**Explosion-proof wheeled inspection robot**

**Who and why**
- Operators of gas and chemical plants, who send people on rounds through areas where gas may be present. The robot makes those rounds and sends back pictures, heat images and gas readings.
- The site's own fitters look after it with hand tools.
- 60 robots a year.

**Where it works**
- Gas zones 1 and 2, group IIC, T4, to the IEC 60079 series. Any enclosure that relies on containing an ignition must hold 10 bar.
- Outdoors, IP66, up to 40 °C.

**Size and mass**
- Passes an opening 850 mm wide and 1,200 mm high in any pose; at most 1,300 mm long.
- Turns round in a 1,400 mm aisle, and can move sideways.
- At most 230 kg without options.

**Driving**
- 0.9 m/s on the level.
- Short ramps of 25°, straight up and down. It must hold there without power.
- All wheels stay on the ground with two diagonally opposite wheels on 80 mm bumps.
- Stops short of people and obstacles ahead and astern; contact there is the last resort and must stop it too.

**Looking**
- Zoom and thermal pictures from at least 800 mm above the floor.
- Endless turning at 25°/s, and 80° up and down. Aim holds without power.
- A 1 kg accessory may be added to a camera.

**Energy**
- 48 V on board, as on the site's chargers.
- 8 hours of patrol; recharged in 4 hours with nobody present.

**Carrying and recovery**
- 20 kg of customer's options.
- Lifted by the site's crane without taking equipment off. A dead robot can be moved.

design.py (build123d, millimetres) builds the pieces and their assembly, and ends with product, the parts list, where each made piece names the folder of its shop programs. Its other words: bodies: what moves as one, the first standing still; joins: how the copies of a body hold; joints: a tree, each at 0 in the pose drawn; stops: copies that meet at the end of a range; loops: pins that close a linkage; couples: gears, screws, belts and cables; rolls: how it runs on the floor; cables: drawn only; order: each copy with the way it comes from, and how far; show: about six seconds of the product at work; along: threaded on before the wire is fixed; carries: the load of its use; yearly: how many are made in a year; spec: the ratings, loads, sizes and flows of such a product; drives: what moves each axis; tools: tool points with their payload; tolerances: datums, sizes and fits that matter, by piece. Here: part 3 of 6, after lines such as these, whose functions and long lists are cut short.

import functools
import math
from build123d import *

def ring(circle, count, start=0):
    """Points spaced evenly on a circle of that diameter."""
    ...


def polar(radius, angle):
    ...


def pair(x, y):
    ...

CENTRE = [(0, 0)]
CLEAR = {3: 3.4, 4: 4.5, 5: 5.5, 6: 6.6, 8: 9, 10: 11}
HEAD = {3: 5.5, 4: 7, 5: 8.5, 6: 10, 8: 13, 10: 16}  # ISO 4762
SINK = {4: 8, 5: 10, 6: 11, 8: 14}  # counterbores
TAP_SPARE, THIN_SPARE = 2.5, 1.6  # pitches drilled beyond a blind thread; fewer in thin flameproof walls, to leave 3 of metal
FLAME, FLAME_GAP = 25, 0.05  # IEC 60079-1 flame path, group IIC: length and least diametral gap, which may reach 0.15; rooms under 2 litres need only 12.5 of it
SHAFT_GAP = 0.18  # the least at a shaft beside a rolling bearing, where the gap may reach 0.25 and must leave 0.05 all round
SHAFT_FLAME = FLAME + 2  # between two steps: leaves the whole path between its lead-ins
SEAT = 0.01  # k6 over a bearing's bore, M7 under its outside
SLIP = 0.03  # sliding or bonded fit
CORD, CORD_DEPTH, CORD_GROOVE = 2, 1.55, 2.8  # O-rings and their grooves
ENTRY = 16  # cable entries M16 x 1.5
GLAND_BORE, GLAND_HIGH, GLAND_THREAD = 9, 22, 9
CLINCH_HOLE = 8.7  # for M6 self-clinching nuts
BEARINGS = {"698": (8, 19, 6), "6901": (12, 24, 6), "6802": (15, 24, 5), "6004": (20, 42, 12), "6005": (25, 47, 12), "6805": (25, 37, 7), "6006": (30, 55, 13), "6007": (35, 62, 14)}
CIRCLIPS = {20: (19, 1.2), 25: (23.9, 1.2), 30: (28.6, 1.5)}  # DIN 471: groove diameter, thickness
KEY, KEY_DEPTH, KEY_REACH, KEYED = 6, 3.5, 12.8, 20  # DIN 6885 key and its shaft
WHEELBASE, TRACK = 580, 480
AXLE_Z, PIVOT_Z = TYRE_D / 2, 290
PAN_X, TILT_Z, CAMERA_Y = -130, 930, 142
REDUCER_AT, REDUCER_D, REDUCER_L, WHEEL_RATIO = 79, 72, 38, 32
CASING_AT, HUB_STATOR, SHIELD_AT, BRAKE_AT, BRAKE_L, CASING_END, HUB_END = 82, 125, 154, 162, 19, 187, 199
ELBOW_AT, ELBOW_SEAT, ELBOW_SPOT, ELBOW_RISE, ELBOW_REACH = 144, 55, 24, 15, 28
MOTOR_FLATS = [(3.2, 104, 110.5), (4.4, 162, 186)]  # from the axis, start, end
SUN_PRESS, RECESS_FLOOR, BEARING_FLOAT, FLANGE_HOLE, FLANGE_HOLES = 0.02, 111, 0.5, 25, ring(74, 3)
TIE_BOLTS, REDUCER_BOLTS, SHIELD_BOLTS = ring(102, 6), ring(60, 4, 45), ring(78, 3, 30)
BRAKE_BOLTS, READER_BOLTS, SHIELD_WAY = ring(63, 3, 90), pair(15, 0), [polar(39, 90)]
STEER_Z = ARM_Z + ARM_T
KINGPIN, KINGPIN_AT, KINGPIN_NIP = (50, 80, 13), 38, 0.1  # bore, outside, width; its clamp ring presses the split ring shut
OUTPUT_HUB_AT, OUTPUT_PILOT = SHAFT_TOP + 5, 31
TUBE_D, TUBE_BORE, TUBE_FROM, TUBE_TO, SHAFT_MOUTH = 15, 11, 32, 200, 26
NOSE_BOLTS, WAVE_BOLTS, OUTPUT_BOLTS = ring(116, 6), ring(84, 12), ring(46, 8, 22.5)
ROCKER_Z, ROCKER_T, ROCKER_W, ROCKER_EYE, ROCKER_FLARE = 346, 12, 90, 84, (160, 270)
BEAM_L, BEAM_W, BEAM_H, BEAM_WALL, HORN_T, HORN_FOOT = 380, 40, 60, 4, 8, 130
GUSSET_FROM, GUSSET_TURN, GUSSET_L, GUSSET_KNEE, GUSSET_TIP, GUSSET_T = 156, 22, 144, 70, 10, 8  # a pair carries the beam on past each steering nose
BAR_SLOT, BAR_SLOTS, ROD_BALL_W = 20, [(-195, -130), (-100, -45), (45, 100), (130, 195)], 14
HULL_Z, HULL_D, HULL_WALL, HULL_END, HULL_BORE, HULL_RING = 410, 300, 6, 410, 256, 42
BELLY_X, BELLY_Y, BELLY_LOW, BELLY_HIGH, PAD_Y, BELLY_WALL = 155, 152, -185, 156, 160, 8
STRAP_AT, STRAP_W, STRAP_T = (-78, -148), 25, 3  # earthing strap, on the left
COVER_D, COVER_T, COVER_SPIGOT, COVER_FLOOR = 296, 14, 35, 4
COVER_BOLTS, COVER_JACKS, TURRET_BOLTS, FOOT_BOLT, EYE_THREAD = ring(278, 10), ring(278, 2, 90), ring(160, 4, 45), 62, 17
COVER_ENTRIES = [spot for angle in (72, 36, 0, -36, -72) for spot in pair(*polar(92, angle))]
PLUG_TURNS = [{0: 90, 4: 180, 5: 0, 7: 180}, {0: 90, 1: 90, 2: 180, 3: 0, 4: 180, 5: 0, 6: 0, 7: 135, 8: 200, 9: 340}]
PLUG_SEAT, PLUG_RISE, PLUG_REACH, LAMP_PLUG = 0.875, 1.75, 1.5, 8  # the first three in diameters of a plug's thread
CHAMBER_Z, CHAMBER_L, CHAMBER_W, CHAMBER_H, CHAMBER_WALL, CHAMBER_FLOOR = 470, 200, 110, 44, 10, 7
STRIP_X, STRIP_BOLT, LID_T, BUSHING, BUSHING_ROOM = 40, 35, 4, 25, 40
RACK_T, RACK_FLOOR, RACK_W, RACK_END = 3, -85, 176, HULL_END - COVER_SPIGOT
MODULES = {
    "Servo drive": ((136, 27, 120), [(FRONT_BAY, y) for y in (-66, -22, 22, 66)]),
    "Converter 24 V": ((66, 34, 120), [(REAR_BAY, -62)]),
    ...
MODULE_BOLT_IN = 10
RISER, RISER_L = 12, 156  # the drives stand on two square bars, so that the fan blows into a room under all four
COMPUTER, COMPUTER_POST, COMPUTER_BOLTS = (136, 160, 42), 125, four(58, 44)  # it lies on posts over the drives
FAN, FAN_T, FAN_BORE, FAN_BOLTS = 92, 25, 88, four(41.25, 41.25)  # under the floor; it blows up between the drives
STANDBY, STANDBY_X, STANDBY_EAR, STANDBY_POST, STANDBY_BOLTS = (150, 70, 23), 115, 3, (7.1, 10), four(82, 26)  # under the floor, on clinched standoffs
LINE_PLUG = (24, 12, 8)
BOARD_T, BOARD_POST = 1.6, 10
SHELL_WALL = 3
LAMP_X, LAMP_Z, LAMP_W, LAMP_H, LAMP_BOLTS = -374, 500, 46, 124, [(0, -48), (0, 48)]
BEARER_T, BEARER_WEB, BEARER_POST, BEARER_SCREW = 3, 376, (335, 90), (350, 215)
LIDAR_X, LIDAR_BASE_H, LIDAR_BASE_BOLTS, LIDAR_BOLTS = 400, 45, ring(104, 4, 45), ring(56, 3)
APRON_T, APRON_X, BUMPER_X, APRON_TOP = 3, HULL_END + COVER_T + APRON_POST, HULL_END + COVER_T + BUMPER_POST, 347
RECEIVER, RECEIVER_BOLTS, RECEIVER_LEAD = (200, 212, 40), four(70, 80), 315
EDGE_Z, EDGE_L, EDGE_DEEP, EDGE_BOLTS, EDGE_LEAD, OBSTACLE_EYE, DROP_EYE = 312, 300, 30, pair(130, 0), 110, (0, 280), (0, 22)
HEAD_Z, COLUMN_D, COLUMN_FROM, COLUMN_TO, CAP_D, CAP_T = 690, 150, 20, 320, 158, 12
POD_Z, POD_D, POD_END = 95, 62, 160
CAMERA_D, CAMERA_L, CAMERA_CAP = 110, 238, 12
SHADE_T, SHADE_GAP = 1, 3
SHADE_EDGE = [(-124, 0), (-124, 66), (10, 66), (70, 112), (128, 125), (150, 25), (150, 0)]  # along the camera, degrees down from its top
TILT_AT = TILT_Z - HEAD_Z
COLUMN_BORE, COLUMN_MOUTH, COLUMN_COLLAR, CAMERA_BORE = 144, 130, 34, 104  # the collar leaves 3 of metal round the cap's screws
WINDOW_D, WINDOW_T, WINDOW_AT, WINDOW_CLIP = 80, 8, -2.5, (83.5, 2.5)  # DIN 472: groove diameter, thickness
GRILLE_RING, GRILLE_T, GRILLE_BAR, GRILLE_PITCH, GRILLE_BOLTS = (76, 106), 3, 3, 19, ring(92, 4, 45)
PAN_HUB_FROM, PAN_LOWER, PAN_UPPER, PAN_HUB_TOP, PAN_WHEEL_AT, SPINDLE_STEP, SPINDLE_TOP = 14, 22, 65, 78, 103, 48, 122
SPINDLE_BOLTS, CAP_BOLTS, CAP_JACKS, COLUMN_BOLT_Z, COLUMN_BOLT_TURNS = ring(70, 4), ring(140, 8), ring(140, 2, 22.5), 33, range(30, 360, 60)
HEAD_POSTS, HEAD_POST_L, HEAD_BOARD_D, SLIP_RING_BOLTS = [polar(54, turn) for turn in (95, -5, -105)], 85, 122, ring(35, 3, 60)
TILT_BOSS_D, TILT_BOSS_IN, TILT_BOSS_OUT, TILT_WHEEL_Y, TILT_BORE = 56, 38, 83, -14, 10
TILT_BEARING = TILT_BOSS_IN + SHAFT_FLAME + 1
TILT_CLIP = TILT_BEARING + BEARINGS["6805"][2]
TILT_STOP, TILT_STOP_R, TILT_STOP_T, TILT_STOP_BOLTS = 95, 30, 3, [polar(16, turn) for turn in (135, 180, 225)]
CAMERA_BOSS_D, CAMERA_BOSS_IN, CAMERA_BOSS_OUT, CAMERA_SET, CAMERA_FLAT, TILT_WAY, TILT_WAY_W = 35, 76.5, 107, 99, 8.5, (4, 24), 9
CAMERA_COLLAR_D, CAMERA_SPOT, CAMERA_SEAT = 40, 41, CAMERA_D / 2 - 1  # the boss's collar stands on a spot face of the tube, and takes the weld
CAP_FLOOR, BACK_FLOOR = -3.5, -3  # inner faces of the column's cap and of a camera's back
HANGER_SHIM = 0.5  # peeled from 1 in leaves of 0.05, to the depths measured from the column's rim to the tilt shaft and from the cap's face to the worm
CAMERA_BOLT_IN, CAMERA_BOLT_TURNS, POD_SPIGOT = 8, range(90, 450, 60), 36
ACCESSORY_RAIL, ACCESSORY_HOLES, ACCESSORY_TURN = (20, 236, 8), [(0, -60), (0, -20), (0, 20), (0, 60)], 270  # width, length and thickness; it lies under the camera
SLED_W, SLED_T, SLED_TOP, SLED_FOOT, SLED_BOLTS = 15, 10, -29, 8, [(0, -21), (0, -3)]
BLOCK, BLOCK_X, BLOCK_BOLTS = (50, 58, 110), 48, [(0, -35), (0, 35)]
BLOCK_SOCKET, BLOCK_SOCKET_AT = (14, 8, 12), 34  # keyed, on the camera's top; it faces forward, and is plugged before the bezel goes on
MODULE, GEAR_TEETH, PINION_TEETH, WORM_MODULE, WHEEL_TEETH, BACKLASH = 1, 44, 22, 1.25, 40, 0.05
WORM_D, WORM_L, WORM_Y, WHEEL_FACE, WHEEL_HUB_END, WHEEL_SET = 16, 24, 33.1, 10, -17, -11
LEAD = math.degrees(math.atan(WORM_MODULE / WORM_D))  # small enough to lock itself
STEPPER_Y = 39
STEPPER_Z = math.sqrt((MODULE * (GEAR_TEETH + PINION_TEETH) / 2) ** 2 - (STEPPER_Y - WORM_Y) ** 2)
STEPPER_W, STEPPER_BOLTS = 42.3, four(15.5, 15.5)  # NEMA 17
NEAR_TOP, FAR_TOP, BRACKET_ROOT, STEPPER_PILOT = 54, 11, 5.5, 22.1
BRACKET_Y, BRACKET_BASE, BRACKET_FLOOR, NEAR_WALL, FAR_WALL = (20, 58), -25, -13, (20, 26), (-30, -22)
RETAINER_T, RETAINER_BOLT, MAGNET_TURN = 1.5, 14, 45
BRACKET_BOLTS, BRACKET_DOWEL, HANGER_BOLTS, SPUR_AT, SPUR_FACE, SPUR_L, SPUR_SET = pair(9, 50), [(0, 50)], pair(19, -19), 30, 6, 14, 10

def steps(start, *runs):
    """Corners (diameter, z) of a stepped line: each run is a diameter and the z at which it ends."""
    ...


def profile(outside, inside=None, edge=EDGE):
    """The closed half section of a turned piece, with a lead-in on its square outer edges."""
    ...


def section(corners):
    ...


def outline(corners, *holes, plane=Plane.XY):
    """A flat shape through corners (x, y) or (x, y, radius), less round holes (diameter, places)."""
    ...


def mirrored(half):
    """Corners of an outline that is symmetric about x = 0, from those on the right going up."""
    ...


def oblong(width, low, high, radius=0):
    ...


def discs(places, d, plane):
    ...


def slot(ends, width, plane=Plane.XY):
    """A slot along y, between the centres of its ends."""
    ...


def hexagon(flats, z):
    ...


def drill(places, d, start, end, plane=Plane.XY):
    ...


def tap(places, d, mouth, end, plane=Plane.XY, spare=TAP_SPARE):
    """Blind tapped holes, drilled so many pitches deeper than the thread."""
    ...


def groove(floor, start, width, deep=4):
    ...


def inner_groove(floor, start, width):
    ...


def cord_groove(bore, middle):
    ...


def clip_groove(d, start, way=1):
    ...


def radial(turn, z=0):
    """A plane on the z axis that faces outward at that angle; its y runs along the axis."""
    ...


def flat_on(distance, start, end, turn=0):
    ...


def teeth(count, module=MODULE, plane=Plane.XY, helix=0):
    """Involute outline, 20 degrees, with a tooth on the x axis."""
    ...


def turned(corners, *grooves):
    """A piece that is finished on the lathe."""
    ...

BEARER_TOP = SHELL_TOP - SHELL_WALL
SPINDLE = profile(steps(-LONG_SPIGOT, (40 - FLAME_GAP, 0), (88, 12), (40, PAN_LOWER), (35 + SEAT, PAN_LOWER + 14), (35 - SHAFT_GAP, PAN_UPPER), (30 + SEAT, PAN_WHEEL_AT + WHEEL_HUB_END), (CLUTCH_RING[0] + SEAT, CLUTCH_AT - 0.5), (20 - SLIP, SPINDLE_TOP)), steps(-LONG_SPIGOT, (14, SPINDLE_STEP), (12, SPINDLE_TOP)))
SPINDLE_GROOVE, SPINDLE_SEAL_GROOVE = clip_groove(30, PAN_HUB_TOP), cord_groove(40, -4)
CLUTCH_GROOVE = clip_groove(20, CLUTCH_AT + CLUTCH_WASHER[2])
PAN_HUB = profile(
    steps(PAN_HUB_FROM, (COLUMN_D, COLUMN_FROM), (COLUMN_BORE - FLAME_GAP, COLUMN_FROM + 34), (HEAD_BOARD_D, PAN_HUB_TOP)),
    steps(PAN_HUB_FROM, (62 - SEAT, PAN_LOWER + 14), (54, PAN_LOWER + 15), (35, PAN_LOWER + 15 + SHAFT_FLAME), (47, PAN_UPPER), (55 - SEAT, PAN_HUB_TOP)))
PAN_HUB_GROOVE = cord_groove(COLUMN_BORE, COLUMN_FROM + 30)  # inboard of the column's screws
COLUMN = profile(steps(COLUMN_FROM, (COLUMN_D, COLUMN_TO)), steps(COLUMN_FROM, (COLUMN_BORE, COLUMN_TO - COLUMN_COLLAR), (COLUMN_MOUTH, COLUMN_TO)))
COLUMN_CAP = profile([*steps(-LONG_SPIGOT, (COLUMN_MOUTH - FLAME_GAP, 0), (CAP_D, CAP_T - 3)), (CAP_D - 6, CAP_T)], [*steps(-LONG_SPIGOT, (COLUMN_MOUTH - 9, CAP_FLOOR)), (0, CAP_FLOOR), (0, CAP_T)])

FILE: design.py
COLUMN_CAP_GROOVE = cord_groove(COLUMN_MOUTH, -4)
TILT_BOSS_SEATS = [(25 + SHAFT_GAP, TILT_BOSS_IN + SHAFT_FLAME), (37 - SEAT, TILT_CLIP)]  # flame path, bearing; all its bores open outward, where a boring head reaches them after welding
TILT_BOSS = profile(steps(TILT_BOSS_IN, (35, TILT_BEARING - 6), (TILT_BOSS_D - 0.1, TILT_BOSS_OUT)), steps(TILT_BOSS_IN, TILT_BOSS_SEATS[0], (32, TILT_BEARING), TILT_BOSS_SEATS[1], (47, TILT_BOSS_OUT)))
TILT_SHAFT = profile(steps(-CAMERA_BOSS_OUT - 4, (KEYED - SLIP, -CAMERA_BOSS_IN), (25 - SEAT, CAMERA_BOSS_IN), (KEYED - SLIP, CAMERA_BOSS_OUT + 4)), steps(-CAMERA_BOSS_OUT - 4, (TILT_BORE, CAMERA_BOSS_OUT + 4)))
TILT_SHAFT_GROOVES = [clip_groove(d, side * z, side) for d, z in ((25, TILT_CLIP), (20, CAMERA_BOSS_OUT)) for side in (-1, 1)]
TILT_SHAFT_FLAT = (11.5, TILT_WHEEL_Y + WHEEL_SET - 4, TILT_WHEEL_Y + WHEEL_SET + 4)
CAMERA_FLATS = [(CAMERA_FLAT, side * CAMERA_SET - 4, side * CAMERA_SET + 4) for side in (-1, 1)]
CAMERA_BOSS = profile(
    steps(CAMERA_BOSS_IN, (CAMERA_BOSS_D, TILT_BOSS_OUT + 1), (CAMERA_COLLAR_D, CAMERA_Y - CAMERA_SEAT), (CAMERA_BOSS_D, CAMERA_BOSS_OUT)), steps(CAMERA_BOSS_IN, (KEYED, CAMERA_BOSS_OUT)))
CAMERA_TUBE = profile(steps(-CAMERA_L / 2, (CAMERA_D, CAMERA_L / 2)), steps(-CAMERA_L / 2, (CAMERA_BORE, CAMERA_L / 2)))
CAMERA_BACK = profile([*steps(-FLAME, (CAMERA_BORE - FLAME_GAP, 0), (CAMERA_D, CAMERA_CAP - 4)), (CAMERA_D - 8, CAMERA_CAP)], [*steps(-FLAME, (96, -13), (81, BACK_FLOOR)), (0, BACK_FLOOR), (0, CAMERA_CAP)])
CAMERA_BEZEL = profile(steps(-FLAME, (CAMERA_BORE - FLAME_GAP, 0), (CAMERA_D, CAMERA_CAP)), [*steps(-FLAME, (96, -13), (WINDOW_D, WINDOW_AT + WINDOW_T), (66, 7)), (GRILLE_RING[0], CAMERA_CAP)])
WINDOW_GROOVE = (WINDOW_CLIP[0], WINDOW_AT - WINDOW_CLIP[1] - 0.15, WINDOW_CLIP[1] + 0.15)
CAMERA_CAP_GROOVE = cord_groove(CAMERA_BORE, -20)
POD_WAY, POD_BOTTOM, POD_FLOOR, POD_GLASS, POD_RING, POD_THREAD = 10, COLUMN_D / 2 + 14, POD_END - 56, POD_END - 16, POD_END - 10, 56
POD_OUTSIDE = steps(COLUMN_BORE / 2 - 2, (POD_SPIGOT - 0.1, COLUMN_D / 2 + 6), (POD_D, POD_END))
POD_INSIDE = [(POD_WAY, POD_BOTTOM), (40, POD_FLOOR), (48, POD_GLASS), (54.4, POD_RING - 0.5)]  # the glass's seat has the size of the thread's core
POD = profile(POD_OUTSIDE, steps(POD_OUTSIDE[0][1], *POD_INSIDE, (POD_THREAD, POD_END)))
POD_RELIEF = (POD_THREAD + 0.4, POD_RING - 0.5, 2.5)
LAMP_RING, LAMP_RING_HOLES = profile(steps(POD_RING, (POD_THREAD, POD_END - 0.5)), steps(POD_RING, (42, POD_END - 0.5))), ring(48, 2)
WHEEL_TIP = WORM_MODULE * (WHEEL_TEETH / math.cos(math.radians(LEAD)) + 2)
WORM_WHEEL = profile(steps(WHEEL_HUB_END, (38, -WHEEL_FACE / 2), (WHEEL_TIP, WHEEL_FACE / 2)), steps(WHEEL_HUB_END, (25, WHEEL_FACE / 2)), 0.2)
WORM_OUTSIDE, WORM_NECK, WORM_CHAMFER = WORM_D + 2 * WORM_MODULE, 10.5, 4  # both ends are chamfered to below the root, so that the thread runs out without a feather edge
WORM = profile([
    *steps(FAR_WALL[0] + 2, (8, FAR_WALL[1]), (WORM_NECK, -WORM_L / 2)), *steps(WORM_CHAMFER - WORM_L / 2, (WORM_OUTSIDE, WORM_L / 2 - WORM_CHAMFER)),
    *steps(WORM_L / 2, (WORM_NECK, NEAR_WALL[0]), (8, NEAR_WALL[1]), (8 - SLIP, SPUR_AT + SPUR_L))], edge=0.3)
WORM_FLAT = (3.3, SPUR_AT + SPUR_SET - 4, SPUR_AT + SPUR_L)
SPUR_GEAR = profile(steps(0, (MODULE * (GEAR_TEETH + 2), SPUR_FACE), (20, SPUR_L)), steps(0, (8, SPUR_L)), 0.2)
PINION = profile(steps(0, (MODULE * (PINION_TEETH + 2), SPUR_FACE), (17, SPUR_L)), steps(0, (5, SPUR_L)), 0.2)
PAN_DRIVE_TURN, RETAINER_BOLTS = 90, [(0, -RETAINER_BOLT), (0, RETAINER_BOLT)]
PAN_BRACKET_BOLTS, PAN_BRACKET_DOWEL = ([(-y, x) for x, y in places] for places in (BRACKET_BOLTS, BRACKET_DOWEL))
HANGER_L = COLUMN_TO + CAP_FLOOR - TILT_AT - BRACKET_Y[1] - HANGER_SHIM
CAP_HANGERS = [(x, z + TILT_WHEEL_Y) for x, z in HANGER_BOLTS]
CAMERA_BOLT_Z = CAMERA_L / 2 - CAMERA_BOLT_IN


def make_spindle():
    with BuildPart() as spindle:
        revolve(section(SPINDLE), Axis.Z)
        groove(*CLUTCH_GROOVE)
        groove(*SPINDLE_GROOVE)
        groove(*SPINDLE_SEAL_GROOVE)
        drill(SPINDLE_BOLTS, CLEAR[6], 0, 12)
        drill(SPINDLE_BOLTS, SINK[6], 12, 5)
    return spindle.part


def make_pan_hub():
    with BuildPart() as hub:
        revolve(section(PAN_HUB), Axis.Z)
        groove(*PAN_HUB_GROOVE)
        tap(PAN_BRACKET_BOLTS, 5, PAN_HUB_TOP, PAN_HUB_TOP - 10)
        drill(PAN_BRACKET_DOWEL, 4 - SEAT, PAN_HUB_TOP, PAN_HUB_TOP - 8)  # reamed; it sets the worm's centre distance
        tap(HEAD_POSTS, 4, PAN_HUB_TOP, PAN_HUB_TOP - 9)
        for turn in COLUMN_BOLT_TURNS:
            tap(CENTRE, 6, COLUMN_BORE / 2, COLUMN_BORE / 2 - 15, radial(turn, COLUMN_BOLT_Z))
    return hub.part


def make_column():
    with BuildPart() as column:
        revolve(section(COLUMN), Axis.Z)
        tap(CAP_BOLTS, 4, COLUMN_TO, COLUMN_TO - 10)
        drill(CENTRE, TILT_BOSS_D, -COLUMN_D, COLUMN_D, radial(90, TILT_AT))
        drill(CENTRE, POD_SPIGOT, 0, COLUMN_D, radial(0, POD_Z))
        for turn in COLUMN_BOLT_TURNS:
            drill(CENTRE, CLEAR[6], 0, COLUMN_D, radial(turn, COLUMN_BOLT_Z))  # deburred inside, for the O-ring passes
    return column.part


def make_column_cap():
    with BuildPart() as cap:
        revolve(section(COLUMN_CAP), Axis.Z)
        groove(*COLUMN_CAP_GROOVE)
        drill(CAP_BOLTS, CLEAR[4], 0, CAP_T)
        drill(CAP_BOLTS, SINK[4], CAP_T, CAP_T - 4.5)
        drill(CAP_JACKS, 4, 0, CAP_T)  # tapped M4: two of its screws jack the cap off
        tap(CAP_HANGERS, 4, CAP_FLOOR, 6.2)
    return cap.part


def make_tilt_boss():
    return turned(TILT_BOSS)


def make_tilt_shaft():
    with BuildPart() as shaft:
        revolve(section(TILT_SHAFT), Axis.Z)
        for cut in TILT_SHAFT_GROOVES:
            groove(*cut)
        for flat in CAMERA_FLATS:
            flat_on(*flat, turn=90)
        flat_on(*TILT_SHAFT_FLAT)
        extrude(slot(TILT_WAY, TILT_WAY_W, radial(180)), amount=20, mode=Mode.SUBTRACT)  # the cameras' cables come in here
    return shaft.part


def make_camera_boss():
    """Its plain bore, finished after welding, is the camera's flame path; the set screw lies behind that, inside the camera's room."""
    with BuildPart() as boss:
        revolve(section(CAMERA_BOSS), Axis.Z)
        drill(CENTRE, 6, 0, CAMERA_BOSS_D, radial(90, CAMERA_SET))  # tapped M6
    return boss.part


def make_tilt_stop():
    """Its ends meet the heads of the hanger screws, just beyond the tilt's range."""
    head = (HANGER_BOLTS[1][0] + HEAD[4] / 2, BRACKET_Y[0] - 4)
    end, heel, inside, waist = TILT_STOP + math.degrees(math.atan2(*head)), 120, 13, 19.5
    with BuildPart() as stop:
        with BuildSketch():
            with BuildLine():
                ThreePointArc(polar(TILT_STOP_R, end), (-TILT_STOP_R, 0), polar(TILT_STOP_R, -end))
                ThreePointArc(polar(inside, heel), (-inside, 0), polar(inside, -heel))
                for side in (-1, 1):
                    Line(polar(TILT_STOP_R, side * end), polar(waist, side * end))
                    ThreePointArc(*[polar(waist, side * turn) for turn in (end, (end + heel) / 2, heel)])
                    Line(polar(waist, side * heel), polar(inside, side * heel))
            make_face()
        extrude(amount=TILT_STOP_T, dir=(0, 0, 1))
        drill(TILT_STOP_BOLTS, CLEAR[3], 0, TILT_STOP_T)
    return stop.part


def make_camera_tube():
    with BuildPart() as tube:
        revolve(section(CAMERA_TUBE), Axis.Z)
        drill(CENTRE, CAMERA_BOSS_D + 0.1, 0, CAMERA_D, radial(0))
        drill(CENTRE, CAMERA_SPOT, CAMERA_SEAT, CAMERA_D, radial(0))  # spot face
        for turn in CAMERA_BOLT_TURNS:
            drill([(0, -CAMERA_BOLT_Z), (0, CAMERA_BOLT_Z)], CLEAR[4], 0, CAMERA_D, radial(turn))
    return tube.part


def camera_cap(corners):
    revolve(section(corners), Axis.Z)
    groove(*CAMERA_CAP_GROOVE)
    for turn in CAMERA_BOLT_TURNS:
        tap(CENTRE, 4, CAMERA_BORE / 2, CAMERA_BORE / 2 - 6.1, radial(turn, -CAMERA_BOLT_IN), THIN_SPARE)


def make_camera_back():
    with BuildPart() as back:
        camera_cap(CAMERA_BACK)
        tap(SLED_BOLTS, 4, BACK_FLOOR, 6.5, spare=THIN_SPARE)
    return back.part


def make_camera_bezel():
    with BuildPart() as bezel:
        camera_cap(CAMERA_BEZEL)
        inner_groove(*WINDOW_GROOVE)
        tap(GRILLE_BOLTS, 3, CAMERA_CAP, CAMERA_CAP - 6, spare=THIN_SPARE)
    return bezel.part


def make_window_grille():
    """Its bars keep a 25 mm ball off the germanium"""
    with BuildPart() as grille:
        with BuildSketch():
            Circle(GRILLE_RING[1] / 2)
            Circle(GRILLE_RING[0] / 2, mode=Mode.SUBTRACT)
            with GridLocations(GRILLE_PITCH, 1, 3, 1):
                Rectangle(GRILLE_BAR, GRILLE_RING[0] + 4)
        extrude(amount=GRILLE_T)
        drill(GRILLE_BOLTS, CLEAR[3], 0, GRILLE_T)
    return grille.part


SHADE_R = CAMERA_D / 2 + SHADE_GAP


def make_sunshade():
    """Rolled about z, its crown toward +y."""
    at = lambda radius, z, turn: Vector(*polar(radius, 90 - turn), z)
    edge = SHADE_EDGE[1:-1] + [(z, -turn) for z, turn in SHADE_EDGE[-2:0:-1]]
    with BuildPart() as shade:
        wrap = max(turn for _, turn in edge) + 5
        revolve(Rot(0, 0, 90 - wrap) * section([(SHADE_R, edge[0][0]), (SHADE_R + SHADE_T, edge[0][0]), (SHADE_R + SHADE_T, SHADE_EDGE[-1][0]), (SHADE_R, SHADE_EDGE[-1][0])]), Axis.Z, 2 * wrap)
        for side in (-1, 1):  # the sides are trimmed along lines that are straight in the flat
            for (z0, a0), (z1, a1) in zip(SHADE_EDGE[1:-2], SHADE_EDGE[2:-1]):
                shares = [k / 6 for k in range(7)]
                cuts = [(z0 + (z1 - z0) * s, a0 + (a1 - a0) * s) for s in shares]
                walls = [Face(Wire([Edge.make_line(at(50, z, side * a), at(66, z, side * a)), Edge.make_three_point_arc(at(66, z, side * a), at(66, z, side * (a + wrap + 5) / 2), at(66, z, side * (wrap + 5))),
                                    Edge.make_line(at(66, z, side * (wrap + 5)), at(50, z, side * (wrap + 5))), Edge.make_three_point_arc(at(50, z, side * (wrap + 5)), at(50, z, side * (a + wrap + 5) / 2), at(50, z, side * a))])) for z, a in cuts]
                loft(walls, mode=Mode.SUBTRACT)
        drill([(0, -CAMERA_BOLT_Z), (0, CAMERA_BOLT_Z)], CLEAR[4], 0, CAMERA_D, radial(90))
    return shade.part


def make_accessory_rail():
    """It lies along y, hollowed to sit on the camera's tube. An accessory's screws end at the tube, outside the flameproof room."""
    wide, long, thick = ACCESSORY_RAIL
    with BuildPart() as rail:
        extrude(outline(oblong(wide, -long / 2, long / 2, 3), plane=Plane.XY.offset(-1)), amount=thick + 1, dir=(0, 0, 1))
        drill(CENTRE, CAMERA_D, -CAMERA_L, CAMERA_L, Plane((0, 0, -CAMERA_D / 2), x_dir=(1, 0, 0), z_dir=(0, 1, 0)))
        drill([(0, -CAMERA_BOLT_Z), (0, CAMERA_BOLT_Z)], CLEAR[4], -1, thick)
        drill(ACCESSORY_HOLES, 6, -1, thick)  # tapped M6
    return rail.part


SLED_BLOCK = CAMERA_L / 2 + BACK_FLOOR + BLOCK_X
SLED_OUTLINE = [(0, SLED_TOP - SLED_T), (SLED_BLOCK + 44, SLED_TOP - SLED_T), (SLED_BLOCK + 44, SLED_TOP), (SLED_FOOT, SLED_TOP, 3), (SLED_FOOT, 4), (0, 4)]


def make_sled():
    """A bar with a foot; x runs forward from the inside of the camera's back. The camera sags it 0.07, so it rings at 60 Hz."""
    with BuildPart() as sled:
        extrude(outline(SLED_OUTLINE), amount=SLED_W, dir=(0, 0, 1))
        drill([(y, SLED_W / 2) for _, y in SLED_BOLTS], CLEAR[4], 0, SLED_FOOT, radial(0))
        drill([(SLED_BLOCK + z, SLED_W / 2) for _, z in BLOCK_BOLTS], CLEAR[3], -SLED_TOP, SLED_T - SLED_TOP, radial(-90))
    return sled.part


def make_lamp_pod():
    with BuildPart() as pod:
        revolve(section(POD), Axis.Z)  # its mouth is threaded M56 x 1.5
        inner_groove(*POD_RELIEF)
    return pod.part


def make_lamp_ring():
    """Threaded M56 x 1.5; it holds the glass in against a blast"""
    with BuildPart() as lamp_ring:
        revolve(section(LAMP_RING), Axis.Z)
        drill(LAMP_RING_HOLES, 3, POD_END, POD_END - 4.5)  # for a pin spanner
    return lamp_ring.part


def make_worm_wheel():
    twist = math.degrees(WHEEL_FACE * math.tan(math.radians(LEAD)) / (WHEEL_TIP / 2 - WORM_MODULE))
    with BuildPart() as wheel:
        face = teeth(WHEEL_TEETH, WORM_MODULE, Plane.XY.offset(-WHEEL_FACE / 2).rotated((0, 0, -twist / 2)), LEAD).face()
        add(Solid.extrude_linear_with_rotation(face, (0, 0, -WHEEL_FACE / 2), (0, 0, WHEEL_FACE), twist))
        extrude(discs(CENTRE, 38, Plane.XY.offset(WHEEL_HUB_END)), amount=-WHEEL_FACE / 2 - WHEEL_HUB_END)
        drill(CENTRE, 25, WHEEL_HUB_END, WHEEL_FACE)
        drill(CENTRE, 5, 0, 20, radial(0, WHEEL_SET))  # tapped M5
        drill(CENTRE, 4.1, 19, 16.8, radial(MAGNET_TURN, WHEEL_SET))  # for the home magnet
        tap(TILT_STOP_BOLTS, 3, WHEEL_HUB_END, WHEEL_HUB_END + 6)
    return wheel.part


WORM_LEAD, WORM_ROOT = math.pi * WORM_MODULE, WORM_D - 2.5 * WORM_MODULE
WORM_TIP = WORM_LEAD / 2 - 2.5 * WORM_MODULE * math.tan(math.radians(20))  # width of the groove's floor


def make_worm():
    over = WORM_D / 2 + WORM_MODULE + 0.3
    wide = WORM_TIP / 2 + (over - WORM_ROOT / 2) * math.tan(math.radians(20))
    with BuildPart() as turn:
        with BuildLine():
            path = Helix(WORM_LEAD, WORM_LEAD, WORM_D / 2)
        sweep(section([(WORM_ROOT / 2, -WORM_TIP / 2), (over, -wide), (over, wide), (WORM_ROOT / 2, WORM_TIP / 2)]), path, is_frenet=True)
    with BuildPart() as worm:
        revolve(section(WORM), Axis.Z)
        for k in range(-4, 4):
            with Locations((0, 0, k * WORM_LEAD)):
                add(turn.part, mode=Mode.SUBTRACT)
        flat_on(*WORM_FLAT)
    return worm.part


def spur(count, hub, bore):
    with BuildPart() as gear:
        extrude(teeth(count), amount=SPUR_FACE, dir=(0, 0, 1))
        extrude(discs(CENTRE, hub, Plane.XY), amount=SPUR_L)
        drill(CENTRE, bore, 0, SPUR_L)
        drill(CENTRE, 4, 0, hub, radial(0, SPUR_SET))  # tapped M4
    return gear.part


def make_spur_gear():
    return spur(GEAR_TEETH, 20, 8)


def make_pinion():
    return spur(PINION_TEETH, 17, 5)


def make_drive_bracket():
    (far_out, far_in), (near_in, near_out), end = FAR_WALL, NEAR_WALL, radial(0)
    side = [(far_out, BRACKET_BASE), (near_out, BRACKET_BASE), (near_out, NEAR_TOP), (near_in, NEAR_TOP), (near_in, BRACKET_FLOOR, BRACKET_ROOT), (far_in, BRACKET_FLOOR, BRACKET_ROOT), (far_in, FAR_TOP), (far_out, FAR_TOP)]
    with BuildPart() as bracket:
        extrude(outline(side, plane=Plane.XZ.offset(-BRACKET_Y[0])), amount=BRACKET_Y[1] - BRACKET_Y[0], dir=(0, 1, 0))
        drill([(WORM_Y, 0)], 19 - SEAT, near_out, far_out + 2, end)
        drill([(WORM_Y, 0)], 15, far_in, far_out, end)
        drill([(STEPPER_Y, STEPPER_Z)], STEPPER_PILOT, near_in, near_out, end)
        drill([(y + STEPPER_Y, z + STEPPER_Z) for y, z in STEPPER_BOLTS], CLEAR[3], near_in, near_out, end)
        tap([(WORM_Y, z) for _, z in RETAINER_BOLTS], 3, near_out, near_in, end)
        drill(BRACKET_BOLTS, CLEAR[5], BRACKET_BASE, BRACKET_FLOOR)
        drill(BRACKET_DOWEL, 4 + SEAT, BRACKET_BASE, BRACKET_FLOOR)  # reamed
        drill(HANGER_BOLTS, CLEAR[4], *BRACKET_Y, radial(90))
    return bracket.part


def make_bearing_retainer():
    """It bears on the outer ring only, and takes the worm's thrust."""
    end = RETAINER_BOLT + 4
    with BuildPart() as retainer:
        extrude(outline(mirrored([(4.5, -end, 3), (12.5, 0, 12), (4.5, end, 3)]), (15.5, CENTRE), (CLEAR[3], RETAINER_BOLTS)), amount=RETAINER_T, dir=(0, 0, 1))
    return retainer.part


def make_head_board():
    with BuildPart() as board:
        extrude(discs(CENTRE, HEAD_BOARD_D, Plane.XY), amount=BOARD_T)
        drill(CENTRE, 23, 0, BOARD_T)
        drill(HEAD_POSTS, 4.3, 0, BOARD_T)
        drill(SLIP_RING_BOLTS, 3.2, 0, BOARD_T)
    return board.part


# ---------------------------------------------------------------- bought parts, to their catalogue sizes


def shank(d, length):
    return [(d - 0.24 * min(d, 5), -length), (d, 0.12 * min(d, 5) - length), (d, 0)]


def make_cap_screw(d, length):  # ISO 4762
    with BuildPart() as screw:
        revolve(section(profile([*shank(d, length), (HEAD[d], 0), (HEAD[d], 0.9 * d), (0.9 * HEAD[d], d)], edge=99)), Axis.Z)
        extrude(hexagon(0.8 * d, d), amount=-0.55 * d, mode=Mode.SUBTRACT)
    return screw.part


def make_button_screw(d, length):  # ISO 7380
    across, high = {3: 5.7, 4: 7.6, 5: 9.5}.get(d, 1.75 * d), 0.55 * d
    with BuildPart() as screw:
        revolve(section(profile([*shank(d, length), (across, 0), (across, 0.15 * high), (0.9 * across, 0.4 * high), (0.7 * across, 0.7 * high), (0.42 * across, high)], edge=99)), Axis.Z)
        extrude(hexagon(0.6 * d, high), amount=-0.6 * high, mode=Mode.SUBTRACT)
    return screw.part


def make_set_screw(d, length):  # ISO 4026
    with BuildPart() as screw:
        revolve(section(profile(shank(d, length), edge=99)), Axis.Z)
        extrude(hexagon(d / 2, 0), amount=-d / 2, mode=Mode.SUBTRACT)
    return screw.part


def make_nut(d, flats, high):
    with BuildPart() as nut:
        extrude(hexagon(flats, 0), amount=high)
        drill(CENTRE, d, 0, high)
    return nut.part


def make_lock_nut():  # ISO 7040 M10
    with BuildPart() as nut:
        extrude(hexagon(16, 0), amount=8.4)
        revolve(section([(0, 8.4), (7.5, 8.4), (6.4, 11.4), (0, 11.4)]), Axis.Z)
        drill(CENTRE, 10, 0, 11.4)
    return nut.part


def make_sleeve(bore, outside, length):
    return turned(profile(steps(0, (outside, length)), steps(0, (bore, length)), 99))


def make_stack(start, *runs, bore=0):
    """A round unit from its diameters and the heights at which they end."""
    return turned(profile(steps(start, *runs), steps(start, (bore, runs[-1][1])), 0.4))


def make_collar_bush():
    return make_stack(-3, (28, 0), (22.03, 13), bore=16)


def make_end_bush():
    rib, core = TUBE_BORE + 0.6, TUBE_BORE
    return make_stack(-8, (core, -7), (rib, -6), (core, -4), (rib, -3), (core, 0), (TUBE_D, 2), bore=9)


def make_grommet(hole, wall, bore):
    """Its tapered lip is pushed through the hole."""
    return turned(profile([(hole - 1, -3), (hole + 2, -1), (hole + 2, 0), *steps(0, (hole, wall), (hole + 4, wall + 2))], steps(-3, (bore, wall + 2)), 0.4))


def make_dowel(d, length):  # ISO 2338
    return turned(profile(steps(0, (d, length)), edge=d / 10))


def make_post(d, flats, length, stud):
    with BuildPart() as post:
        extrude(hexagon(flats, 0), amount=length)
        revolve(section(profile(shank(d, stud), edge=99)), Axis.Z)
        drill(CENTRE, d, length, length - 2.5 * d)
    return post.part


def make_clinch_nut():
    return turned(profile(steps(-0.9, (CLINCH_HOLE, 0), (11, 4)), steps(-0.9, (6, 4)), 99))


def ring_split(size):
    bore, outside, _ = BEARINGS[size]
    return bore + 0.32 * (outside - bore)


def make_inner_ring(size):
    bore, _, wide = BEARINGS[size]
    return turned(profile(steps(0, (ring_split(size), wide)), steps(0, (bore, wide)), 0.3))


def make_outer_ring(size):
    """With its balls and shields."""
    _, outside, wide = BEARINGS[size]
    split, land = ring_split(size) + 0.4, (outside + ring_split(size)) / 2
    return turned(profile(steps(0, (outside, wide)), steps(0, (land, 0.3), (split, wide - 0.3), (land, wide)), 0.3))


def make_seal(d, outside, wide):  # DIN 3760; its air side lies on z = 0
    rim = [(0.93, 0), (1, 0.1), (1, 0.9), (0.93, 1), (0.76, 1), (0.72, 0.95), (0.72, 0.28)]
    lip = [(0.3, 0.28), (0.25, 0.42), (0.41, 0.6), (0.41, 0.75), (0.3, 0.95), (0.23, 0.95), (0, 0.72), (0.205, 0.28), (0.22, 0)]
    return turned([(d / 2 + a * (outside - d) / 2, b * wide) for a, b in rim] + [(d / 2 + a * wide, b * wide) for a, b in lip])


def make_o_ring(cut):
    with BuildPart() as cord:
        Torus((cut[0] + CORD) / 2, CORD / 2)
    return cord.part


def make_circlip(d):  # DIN 471
    floor, thick = CIRCLIPS[d]
    back = d / 10 + 0.5
    with BuildPart() as clip:
        with BuildSketch():
            with Locations((0, 0.2 * back)):
                Circle(floor / 2 + 0.8 * back)
            with Locations(*pair(4, -floor / 2 - 0.9)):
                Circle(2.4)
                Circle(0.9, mode=Mode.SUBTRACT)
            Circle(floor / 2, mode=Mode.SUBTRACT)
            Rectangle(4, d, align=(Align.CENTER, Align.MAX), mode=Mode.SUBTRACT)
        extrude(amount=thick)
    return clip.part


def make_bore_circlip(groove_d, thick):  # DIN 472
    radius = groove_d / 2
    with BuildPart() as clip:
        with BuildSketch():
            Circle(radius)
            with Locations((0, -1.5)):
                Circle(radius - 5.3, mode=Mode.SUBTRACT)
            with Locations(*pair(12, 6.7 - radius)):
                Circle(4)
                Circle(1.5, mode=Mode.SUBTRACT)
            Rectangle(15, radius, align=(Align.CENTER, Align.MAX), mode=Mode.SUBTRACT)
        extrude(amount=thick)
    return clip.part


def make_key(length):  # DIN 6885 A
    with BuildPart() as key:
        with BuildSketch():
            SlotOverall(length, KEY, rotation=90)
        extrude(amount=KEY)
    return key.part


def make_gland(d=ENTRY, bore=GLAND_BORE, thread=GLAND_THREAD, high=GLAND_HIGH):
    with BuildPart() as gland:
        revolve(section(profile([*steps(-thread, (d, high - 3)), (d - 4, high)], steps(-thread, (bore, high)))), Axis.Z)
        extrude(hexagon(d + 3, 0), amount=4)
        if high > 15:
            extrude(hexagon(d + 3, 8), amount=high - 12)
        if bore:
            drill(CENTRE, bore, -thread, high)
    return gland.part


def make_elbow_gland():
    outlet = Plane((0, 0, ELBOW_RISE), x_dir=(1, 0, 0), z_dir=(0, -1, 0))
    with BuildPart() as elbow:
        revolve(section(profile(steps(-GLAND_THREAD, (ENTRY, 0), (22, ELBOW_RISE + 11)), edge=1)), Axis.Z)
        extrude(discs(CENTRE, 16, outlet), amount=ELBOW_REACH)
        extrude(outlet * hexagon(18, 15), amount=10)
        drill(CENTRE, 12, -GLAND_THREAD, ELBOW_RISE + 6)
        drill(CENTRE, GLAND_BORE, 0, ELBOW_REACH, outlet)
    return elbow.part


def key_nose(d, mode):
    """The insert of a plug, or its room in the socket; a flat keys it."""
    with BuildSketch(Plane.XY.offset(PLUG_SEAT * d)) as nose:
        Circle(0.3 * d)
        with Locations((0.25 * d, 0)):
            Rectangle(d, d, align=(Align.MIN, Align.CENTER), mode=Mode.SUBTRACT)
    extrude(nose.sketch, amount=-0.4 * d, mode=mode)


def make_cover_socket():
    with BuildPart() as socket:
        revolve(section(profile(steps(-GLAND_THREAD, (ENTRY, PLUG_SEAT * ENTRY)))), Axis.Z)
        extrude(hexagon(ENTRY + 3, 0), amount=4)
        key_nose(ENTRY, Mode.SUBTRACT)
    return socket.part


def make_angled_plug(d):
    """Its lead leaves along x. The coupling ring that turns on it is drawn as one with it"""
    mouth, seat, top = 0.3 * d, PLUG_SEAT * d, (PLUG_RISE + 0.5) * d
    with BuildPart() as plug:
        revolve(section(profile(steps(mouth, (1.3 * d, 1.1 * d), (d, top)), [*steps(mouth, (d, seat)), (0, seat), (0, top)], 0.4)), Axis.Z)
        extrude(discs(CENTRE, 0.75 * d, radial(0, PLUG_RISE * d)), amount=PLUG_REACH * d)
        key_nose(d, Mode.ADD)
    return plug.part


def make_line_plug():
    """Both halves, mated, with their latch."""
    with BuildPart() as plug:
        Box(*LINE_PLUG, align=(Align.CENTER, Align.CENTER, Align.MIN))
        Box(10, 4, LINE_PLUG[2] + 1.5, align=(Align.CENTER, Align.CENTER, Align.MIN))
    return plug.part


def make_motor_stack(od, stack, gap_d, **_):
    with BuildPart() as core:
        extrude(discs(CENTRE, od, Plane.XY), amount=stack)
        drill(CENTRE, gap_d, 0, stack)
        with Locations((0, 0, stack / 2)), PolarLocations(gap_d / 2, 18):
            Box(2.4, 1.2, stack, mode=Mode.SUBTRACT)
    return core.part


def make_motor_windings(od, stack, length, gap_d, rim, **_):
    tall, outer, inner = (length - stack) / 2, od / 2 - rim, gap_d / 2 + 1.3
    with BuildPart() as windings:
        for z, way in ((0, -1), (stack, 1)):
            revolve(section([(inner, z), (outer, z), (outer, z + way * 0.7 * tall), (outer - 0.3 * tall, z + way * tall), (inner + 0.3 * tall, z + way * tall), (inner, z + way * 0.7 * tall)]), Axis.Z)
        with Locations((0, 0, -tall), (0, 0, stack + tall)), PolarLocations((outer + inner) / 2, 18):
            Box(outer - inner + 2, 1, 1.5 * tall, mode=Mode.SUBTRACT)
    return windings.part


def make_motor_rotor(stack, gap_d, bore, **_):
    with BuildPart() as rotor:
        revolve(section(profile(steps(-2, (gap_d - 1.2, stack + 2)), steps(-2, (bore, stack + 2)), 99)), Axis.Z)
        with Locations((0, 0, stack / 2)), PolarLocations(gap_d / 2 - 0.6, 20):
            Box(4, 0.5, stack + 4, mode=Mode.SUBTRACT)
    return rotor.part

def make_planetary_case():
    with BuildPart() as case:
        revolve(section(profile(steps(0, (REDUCER_D - SLIP, REDUCER_L)), steps(0, (44.6, 30.4), (20, RECESS_FLOOR - REDUCER_AT), (24.02, REDUCER_L)))), Axis.Z)
        drill(REDUCER_BOLTS, CLEAR[5], 0, REDUCER_L)
        drill(REDUCER_BOLTS, 9.5, REDUCER_L, REDUCER_L - 5.5)
    return case.part


def make_planetary_carrier():
    with BuildPart() as carrier:
        revolve(section(profile(steps(0.5, (44, 30)), steps(0.5, (KEYED, 22), (9, 24), (18.4, 30)))), Axis.Z)
        Box(KEY_REACH, KEY, 22, align=(Align.MIN, Align.CENTER, Align.MIN), mode=Mode.SUBTRACT)
    return carrier.part


def d_bore(d, flat, start, end):
    with BuildSketch(Plane.XY.offset(start)) as hole:
        Circle(d / 2)
        with Locations((flat + 0.02, 0)):
            Rectangle(d, d, align=(Align.MIN, Align.CENTER), mode=Mode.SUBTRACT)
    extrude(hole.sketch, amount=end - start, mode=Mode.SUBTRACT)


def make_planetary_sun():
    with BuildPart() as sun:
        revolve(section(profile(steps(24.2, (18, MOTOR_FLATS[0][2] - REDUCER_AT - 0.1)))), Axis.Z)
        d_bore(8, MOTOR_FLATS[0][0], 24, REDUCER_L)
    return sun.part


def make_brake_body():
    with BuildPart() as body:
        revolve(section(profile(steps(0, (71, BRAKE_L)), steps(0, (55, 3.3), (20, BRAKE_L)))), Axis.Z)
        groove(69, 6, 0.5)
        drill(BRAKE_BOLTS, CLEAR[3], 0, BRAKE_L)
        drill(READER_BOLTS, 3, BRAKE_L, BRAKE_L - 6)
    return body.part


def make_brake_disc():
    with BuildPart() as disc:
        revolve(section(profile(steps(0.1, (54, 3.1), (18, 11)), edge=0.3)), Axis.Z)
        d_bore(10, MOTOR_FLATS[1][0], 0, 11)
    return disc.part


def make_reader(bore, high, cavity):
    with BuildPart() as reader:
        revolve(section(profile(steps(0, (38, high)), [*steps(0, (bore, cavity)), (0, cavity), (0, high)] if cavity < high else steps(0, (bore, high)))), Axis.Z)
        drill(READER_BOLTS, CLEAR[3], 0, high)
    return reader.part


def make_wave_housing():
    with BuildPart() as case:
        revolve(section(profile(steps(-25.5, (74, 0), (95, 8), (74, 18)), steps(-25.5, (26.9, 2), (62.9, 18)))), Axis.Z)
        drill(WAVE_BOLTS, 3.5, 0, 8)
    return case.part


def make_wave_output():
    with BuildPart() as disc:
        revolve(section(profile(steps(2.3, (62, 19)), steps(2.3, (26.9, 17), (OUTPUT_PILOT, 19)))), Axis.Z)
        drill(OUTPUT_BOLTS, 4, 19, 11)
    return disc.part


def make_wave_input():
    with BuildPart() as shaft:
        revolve(section(profile(steps(-31.5, (34, -25.9), (26, 20)), steps(-31.5, (21, 20)))), Axis.Z)
        drill(ring(27.5, 6), 3, -31.5, -27)
    return shaft.part


def make_locknut(d, face, outside, high):  # DIN 981
    with BuildPart() as nut:
        revolve(section(profile([(face, 0), (outside, 0.29 * (outside - face)), (outside, high)], steps(0, (d, high)), 0.3)), Axis.Z)
        with PolarLocations(outside / 2, 4):
            Box(4, 5, 2 * high, mode=Mode.SUBTRACT)
    return nut.part


def make_kingpin_ring(part):
    """The row of crossed rollers is drawn as one ridge on the inner ring"""
    (bore, outside, wide), pitch, half = KINGPIN, 64.3, 3.5
    low, mid, high = wide / 2 - half, wide / 2, wide / 2 + half
    if part == "inner":
        return turned(profile([(pitch - 0.5, 0), (pitch - 0.5, low), (pitch, low), (pitch + 2 * half, mid), (pitch, high), (pitch - 0.5, high), (pitch - 0.5, wide)], steps(0, (bore, wide)), 0.6))
    return turned(profile(steps(0, (outside, wide)), [(pitch + 0.5, 0), (pitch + 0.5, low), (pitch + 0.5 + 2 * half, mid), (pitch + 0.5, high), (pitch + 0.5, wide)], 0.6))


def make_rod_eye():
    with BuildPart() as eye:
        Cylinder(14, 10.5, rotation=(90, 0, 0))
        revolve(section([(0, -11.8), (5.8, -11.8), (5.6, -15.5), (5, -19), (5, -46.5), (4, -48), (0, -48)]), Axis.Z)
        drill(CENTRE, 21.7, 4.7, 7, Plane.XZ)
        drill(CENTRE, 21.7, -4.7, -7, Plane.XZ)
        Sphere(9.56, mode=Mode.SUBTRACT)
    return eye.part


def make_rod_ball():
    with BuildPart() as ball:
        Sphere(9.52)
        Box(20, ROD_BALL_W, 20, mode=Mode.INTERSECT)
        Cylinder(5, ROD_BALL_W, rotation=(90, 0, 0), mode=Mode.SUBTRACT)
    return ball.part


def make_shoulder_screw():  # ISO 7379
    with BuildPart() as screw:
        revolve(section(profile(steps(-36, (12, -20), (15.96, 0), (24, 11)))), Axis.Z)
        extrude(hexagon(8, 11), amount=-6, mode=Mode.SUBTRACT)
    return screw.part


def make_case(size, bolts, d, ribs=0):
    """A boxed unit that stands on z = 0 and is screwed on from below."""
    with BuildPart() as case:
        Box(*size, align=(Align.CENTER, Align.CENTER, Align.MIN))
        chamfer(case.edges().filter_by(Axis.Z), 2)
        drill(bolts, d, 0, 2.5 * d)
        if ribs:
            with Locations((0, size[1] / 2, size[2] / 2)), GridLocations(size[0] / (ribs + 1), 1, ribs, 1):
                Box(6, 6, size[2] - 30, mode=Mode.SUBTRACT)
    return case.part


def make_standby_battery():
    with BuildPart() as battery:
        Box(*STANDBY, align=(Align.CENTER, Align.CENTER, Align.MIN))
        Box(STANDBY[0] + 26, STANDBY[1], STANDBY_EAR, align=(Align.CENTER, Align.CENTER, Align.MIN))
        drill(STANDBY_BOLTS, CLEAR[4], 0, STANDBY_EAR)
    return battery.part


def make_fan():
    """Frame and rotor are drawn as one"""
    with BuildPart() as fan:
        for z in (0, FAN_T - 4):
            extrude(outline(oblong(FAN, -FAN / 2, FAN / 2, 4), plane=Plane.XY.offset(z)), amount=4, dir=(0, 0, 1))
        extrude(discs(CENTRE, FAN - 0.4, Plane.XY) + discs(FAN_BOLTS, 8, Plane.XY), amount=FAN_T)
        drill(CENTRE, FAN_BORE, 0, FAN_T)
        drill(FAN_BOLTS, CLEAR[4], 0, FAN_T)
        extrude(discs(CENTRE, 37, Plane.XY), amount=FAN_T - 1)
        with Locations((0, 0, 1.5)), PolarLocations(31, 4):
            Box(28, 4, 3)
        with Locations((0, 0, 14)), PolarLocations(28.5, 7):
            Box(25, 22, 1.2, rotation=(40, 0, 0))
    return fan.part


def make_eye_bolt():  # DIN 580 M10
    with BuildPart() as eye:
        revolve(section(profile([*shank(10, EYE_THREAD), (25, 0), (25, 3.6), (6, 8)], edge=99)), Axis.Z)
        with Locations(Pos(0, 0, 22.5) * Rot(90, 0, 0)):
            Torus(17.5, 4.9)
    return eye.part


def make_home_sensor():
    with BuildPart() as sensor:
        Box(14, 8, 3, align=(Align.CENTER, Align.CENTER, Align.MIN))
        chamfer(sensor.edges().group_by(Axis.Z)[-1], 0.5)
    return sensor.part


def make_module(name):
    size = MODULES[name][0]
    return make_case(size, pair(size[0] / 2 - MODULE_BOLT_IN, 0), 4, 8 if size[0] > 100 else 0)


def make_terminal_strip():
    with BuildPart() as strip:
        Box(16, 2 * STRIP_BOLT + 10, 6, align=(Align.CENTER, Align.CENTER, Align.MIN))
        Box(20, 2 * STRIP_BOLT - 7, 26, align=(Align.CENTER, Align.CENTER, Align.MIN))
        drill([(0, -STRIP_BOLT), (0, STRIP_BOLT)], CLEAR[3], 0, 6)
        drill([(x, 5 * (k - 5.5)) for x in (-5, 5) for k in range(12)], 3.5, 26, 23)
    return strip.part


def make_stepper():  # NEMA 17
    with BuildPart() as motor:
        Box(STEPPER_W, STEPPER_W, 40, align=(Align.CENTER, Align.CENTER, Align.MAX))
        chamfer(motor.edges().filter_by(Axis.Z), 4.5)
        extrude(discs(CENTRE, 22, Plane.XY), amount=2)
        drill(CENTRE, 5.1, 2, -38)
        drill(CENTRE, 22, -9, -31)
        drill(STEPPER_BOLTS, 3, 0, -4.5)
    return motor.part


def make_stepper_rotor():
    with BuildPart() as rotor:
        revolve(section(profile(steps(-37.5, (5, -30.5), (21.6, -9.5), (5, 24)), edge=0.3)), Axis.Z)
        flat_on(2, 9, 24)
    return rotor.part


def make_slip_ring():
    with BuildPart() as capsule:
        revolve(section(profile(steps(-34, (22, -4), (44, 0), (22, 4)), [*steps(-34, (12.4, -4)), (0, -4), (0, 4)])), Axis.Z)
        drill(SLIP_RING_BOLTS, 3.2, 0, -4)
    return capsule.part


def make_camera_block(lens):
    with BuildPart() as block:
        Box(*BLOCK)
        chamfer(block.edges().filter_by(Axis.Z), 3)
        extrude(discs(CENTRE, lens, Plane.XY.offset(BLOCK[2] / 2)), amount=9)
        drill(CENTRE, lens - 8, BLOCK[2] / 2 + 9, BLOCK[2] / 2 + 6)
        with Locations((0, BLOCK[1] / 2, BLOCK_SOCKET_AT)):
            Box(*BLOCK_SOCKET, align=(Align.CENTER, Align.MIN, Align.MAX))
        drill(BLOCK_BOLTS, 3, BLOCK[1] / 2, BLOCK[1] / 2 - 7, radial(-90))
    return block.part


def make_lidar():
    with BuildPart() as lidar:
        revolve(section(profile([(94, 0), (94, 5), (90, 6), (98, 50), (122, 56), (122, 72), (112, 77)], edge=1)), Axis.Z)
        with Locations((-61, 0, 26)):
            Box(30, 34, 47, align=(Align.CENTER, Align.CENTER, Align.MIN))  # connector hood
        drill(LIDAR_BOLTS, 5, 0, 10)
    return lidar.part


def make_antenna_foot():
    with BuildPart() as foot:
        revolve(section(profile([*steps(-14, (16, 0), (50, 7)), (30, 12), (30, 18)])), Axis.Z)
    return foot.part


def make_antenna_coupler():
    with BuildPart() as coupler:
        revolve(section(profile(steps(18, (18, 46)))), Axis.Z)
        extrude(hexagon(20, 22), amount=14)
    return coupler.part


def make_antenna_whip():
    return turned(profile([(21, 46), (21, 110), (17, 160), (15, 252), (9, 256)]))


def make_beacon_lens():
    return turned(profile([(58, 30), (58, 120), (50, 125)], [(52, 30), (52, 120), (0, 120), (0, 125)]))


LAMP_PLUG_TURN = Rot(180, 0, -90)  # its lead leaves upward


def make_lamp_bezel():
    with BuildPart() as socket:
        revolve(section(profile(steps(-SHELL_WALL - 1, (LAMP_PLUG, PLUG_SEAT * LAMP_PLUG)))), Axis.Z)
        key_nose(LAMP_PLUG, Mode.SUBTRACT)
    with BuildPart() as bezel:
        extrude(outline(oblong(LAMP_W, -LAMP_H / 2, LAMP_H / 2, 6)), amount=8, dir=(0, 0, 1))
        chamfer(bezel.edges().group_by(Axis.Z)[-1], 2)
        extrude(outline(oblong(22, -40, 40, 6), plane=Plane.XY.offset(4)), amount=4, dir=(0, 0, 1), mode=Mode.SUBTRACT)
        drill(LAMP_BOLTS, 4, 0, 6.5)
        with Locations(Pos(0, 0, -SHELL_WALL) * LAMP_PLUG_TURN):
            add(socket.part)
    return bezel.part


def make_lamp_lens():
    with BuildPart() as lens:
        extrude(outline(oblong(22, -40, 40, 6), plane=Plane.XY.offset(4)), amount=6, dir=(0, 0, 1))
        fillet(lens.edges().group_by(Axis.Z)[-1], 1.5)
    return lens.part


def make_sounder():
    with BuildPart() as sounder:
        revolve(section(profile([*steps(-14, (20, 0), (74, 12)), (66, 16)], [(0, -14), (0, 13), (56, 13), (58, 16)])), Axis.Z)
        drill(ring(36, 8) + CENTRE, 6, 13, 10)
    return sounder.part


def make_key_switch():
    with BuildPart() as switch:
        revolve(section(profile(steps(-45, (20, -14), (22, 0), (30, 12)), edge=0.8)), Axis.Z)
        Box(4, 22, 22, align=(Align.CENTER, Align.CENTER, Align.MIN))
    return switch.part


def make_probe():
    with BuildPart() as probe:
        revolve(section(profile(steps(-14, (16, 0), (32, 8)))), Axis.Z)
        with BuildLine(Plane.YZ):
            neck = FilletPolyline((0, 4), (0, 28), (-22, 52), (-22, 72), radius=20)
        sweep(discs(CENTRE, 22, Plane.XY.offset(4)), neck)
        extrude(discs([(0, -22)], 29, Plane.XY.offset(62)), amount=46)
        drill([(0, -22)], 20, 108, 105)  # sintered flame arrester
    return probe.part


def make_receiver():
    x, y, thick = RECEIVER[0] / 2, RECEIVER[1] / 2, RECEIVER[2]
    with BuildPart() as pad:
        extrude(outline(mirrored([(x - 32, -y, 10), (x, 46 - y, 10), (x, y, 10)])), amount=thick, dir=(0, 0, 1))
        fillet(pad.edges().group_by(Axis.Z)[-1], 5)
        drill(RECEIVER_BOLTS, 6, 0, 13)
    return pad.part


def make_strap():
    with BuildPart() as strap:
        extrude(outline(oblong(STRAP_W, -HULL_Z - STRAP_AT[1], STRAP_W / 2, 5), (CLEAR[6], CENTRE)), amount=STRAP_T, dir=(0, 0, 1))
    return strap.part


def make_safety_edge(length, bolts):
    with BuildPart() as edge:
        with BuildSketch(Plane.YZ) as profile_:
            Rectangle(22, EDGE_DEEP, align=(Align.CENTER, Align.MIN))
            fillet(profile_.vertices().group_by(Axis.Y)[-1], 9)
        extrude(amount=length / 2, both=True)
        drill(bolts, 6, 0, 9)
    return edge.part


# ---------------------------------------------------------------- where everything stands

HERE, FLIP = Location(), Rot(180, 0, 0)


def on(frames, z=0, places=CENTRE, turn=HERE):
    """A place at each of the points, at height z, in each of the frames."""
    frames = frames if isinstance(frames, list) else [frames]
    return [frame * Pos(x, y, z) * turn for frame in frames for x, y in places]


def under(frames, z, places=CENTRE):
    return on(frames, z, places, FLIP)


def around(frames, radius, turns, heights):
    frames = frames if isinstance(frames, list) else [frames]
    return [frame * radial(turn, z).offset(radius).location for frame in frames for z in heights for turn in turns]


CORNERS = ["front right", "rear right", "front left", "rear left"]
SIDE_NAMES = ["right", "left"]
SIDES = [HERE, Rot(0, 0, 180)]
LEGS = [Pos(x * WHEELBASE / 2, y * TRACK / 2) * side for y, side in zip((-1, 1), SIDES) for x in (1, -1)]  # y points inboard
HUBS = [leg * radial(90, AXLE_Z).location for leg in LEGS]
STEERS = [leg * Pos(0, 0, STEER_Z) for leg in LEGS]
ROCKERS = [side * Pos(0, -TRACK / 2, ROCKER_Z) for side in SIDES]
GUSSETS = [
    rocker * end * Pos(GUSSET_FROM, side * BEAM_W / 2, ROCKER_T) * Rot(0, 0, side * GUSSET_TURN) * Pos(0, max(side, 0) * GUSSET_T) * Plane.XZ.location
    for rocker in ROCKERS for end in SIDES for side in (-1, 1)]
PIVOTS = [side * radial(-90, PIVOT_Z).location for side in SIDES]
CHAMBERS = [side * radial(-90, CHAMBER_Z).offset(PAD_Y).location for side in SIDES]
ENDS = [radial(turn, HULL_Z).offset(HULL_END).location for turn in (0, 180)]
PLUGS = [{k: end * Pos(*COVER_ENTRIES[k], COVER_T) * Rot(0, 0, turn) for k, turn in turns.items()} for end, turns in zip(ENDS, PLUG_TURNS)]
RACK_AT = Pos(0, 0, HULL_Z + RACK_FLOOR)
BULKHEAD = radial(0, HULL_Z).offset(-RACK_END).location
STANDBY_AT = under(RACK_AT, RACK_T - STANDBY_POST[1], [(STANDBY_X, 0)])
COMPUTER_TOP = HULL_Z + RACK_FLOOR + RACK_T + RISER + COMPUTER_POST + COMPUTER[2]
BEARERS = [Pos(side * (BEARER_WEB - 2 * BEARER_T), 0, BEARER_TOP - BEARER_T) * Rot(0, 0, -side * 90) for side in (1, -1)]
FRONT_APRON_AT, REAR_APRON_AT = radial(0).offset(BUMPER_X).location, radial(180).offset(APRON_X).location
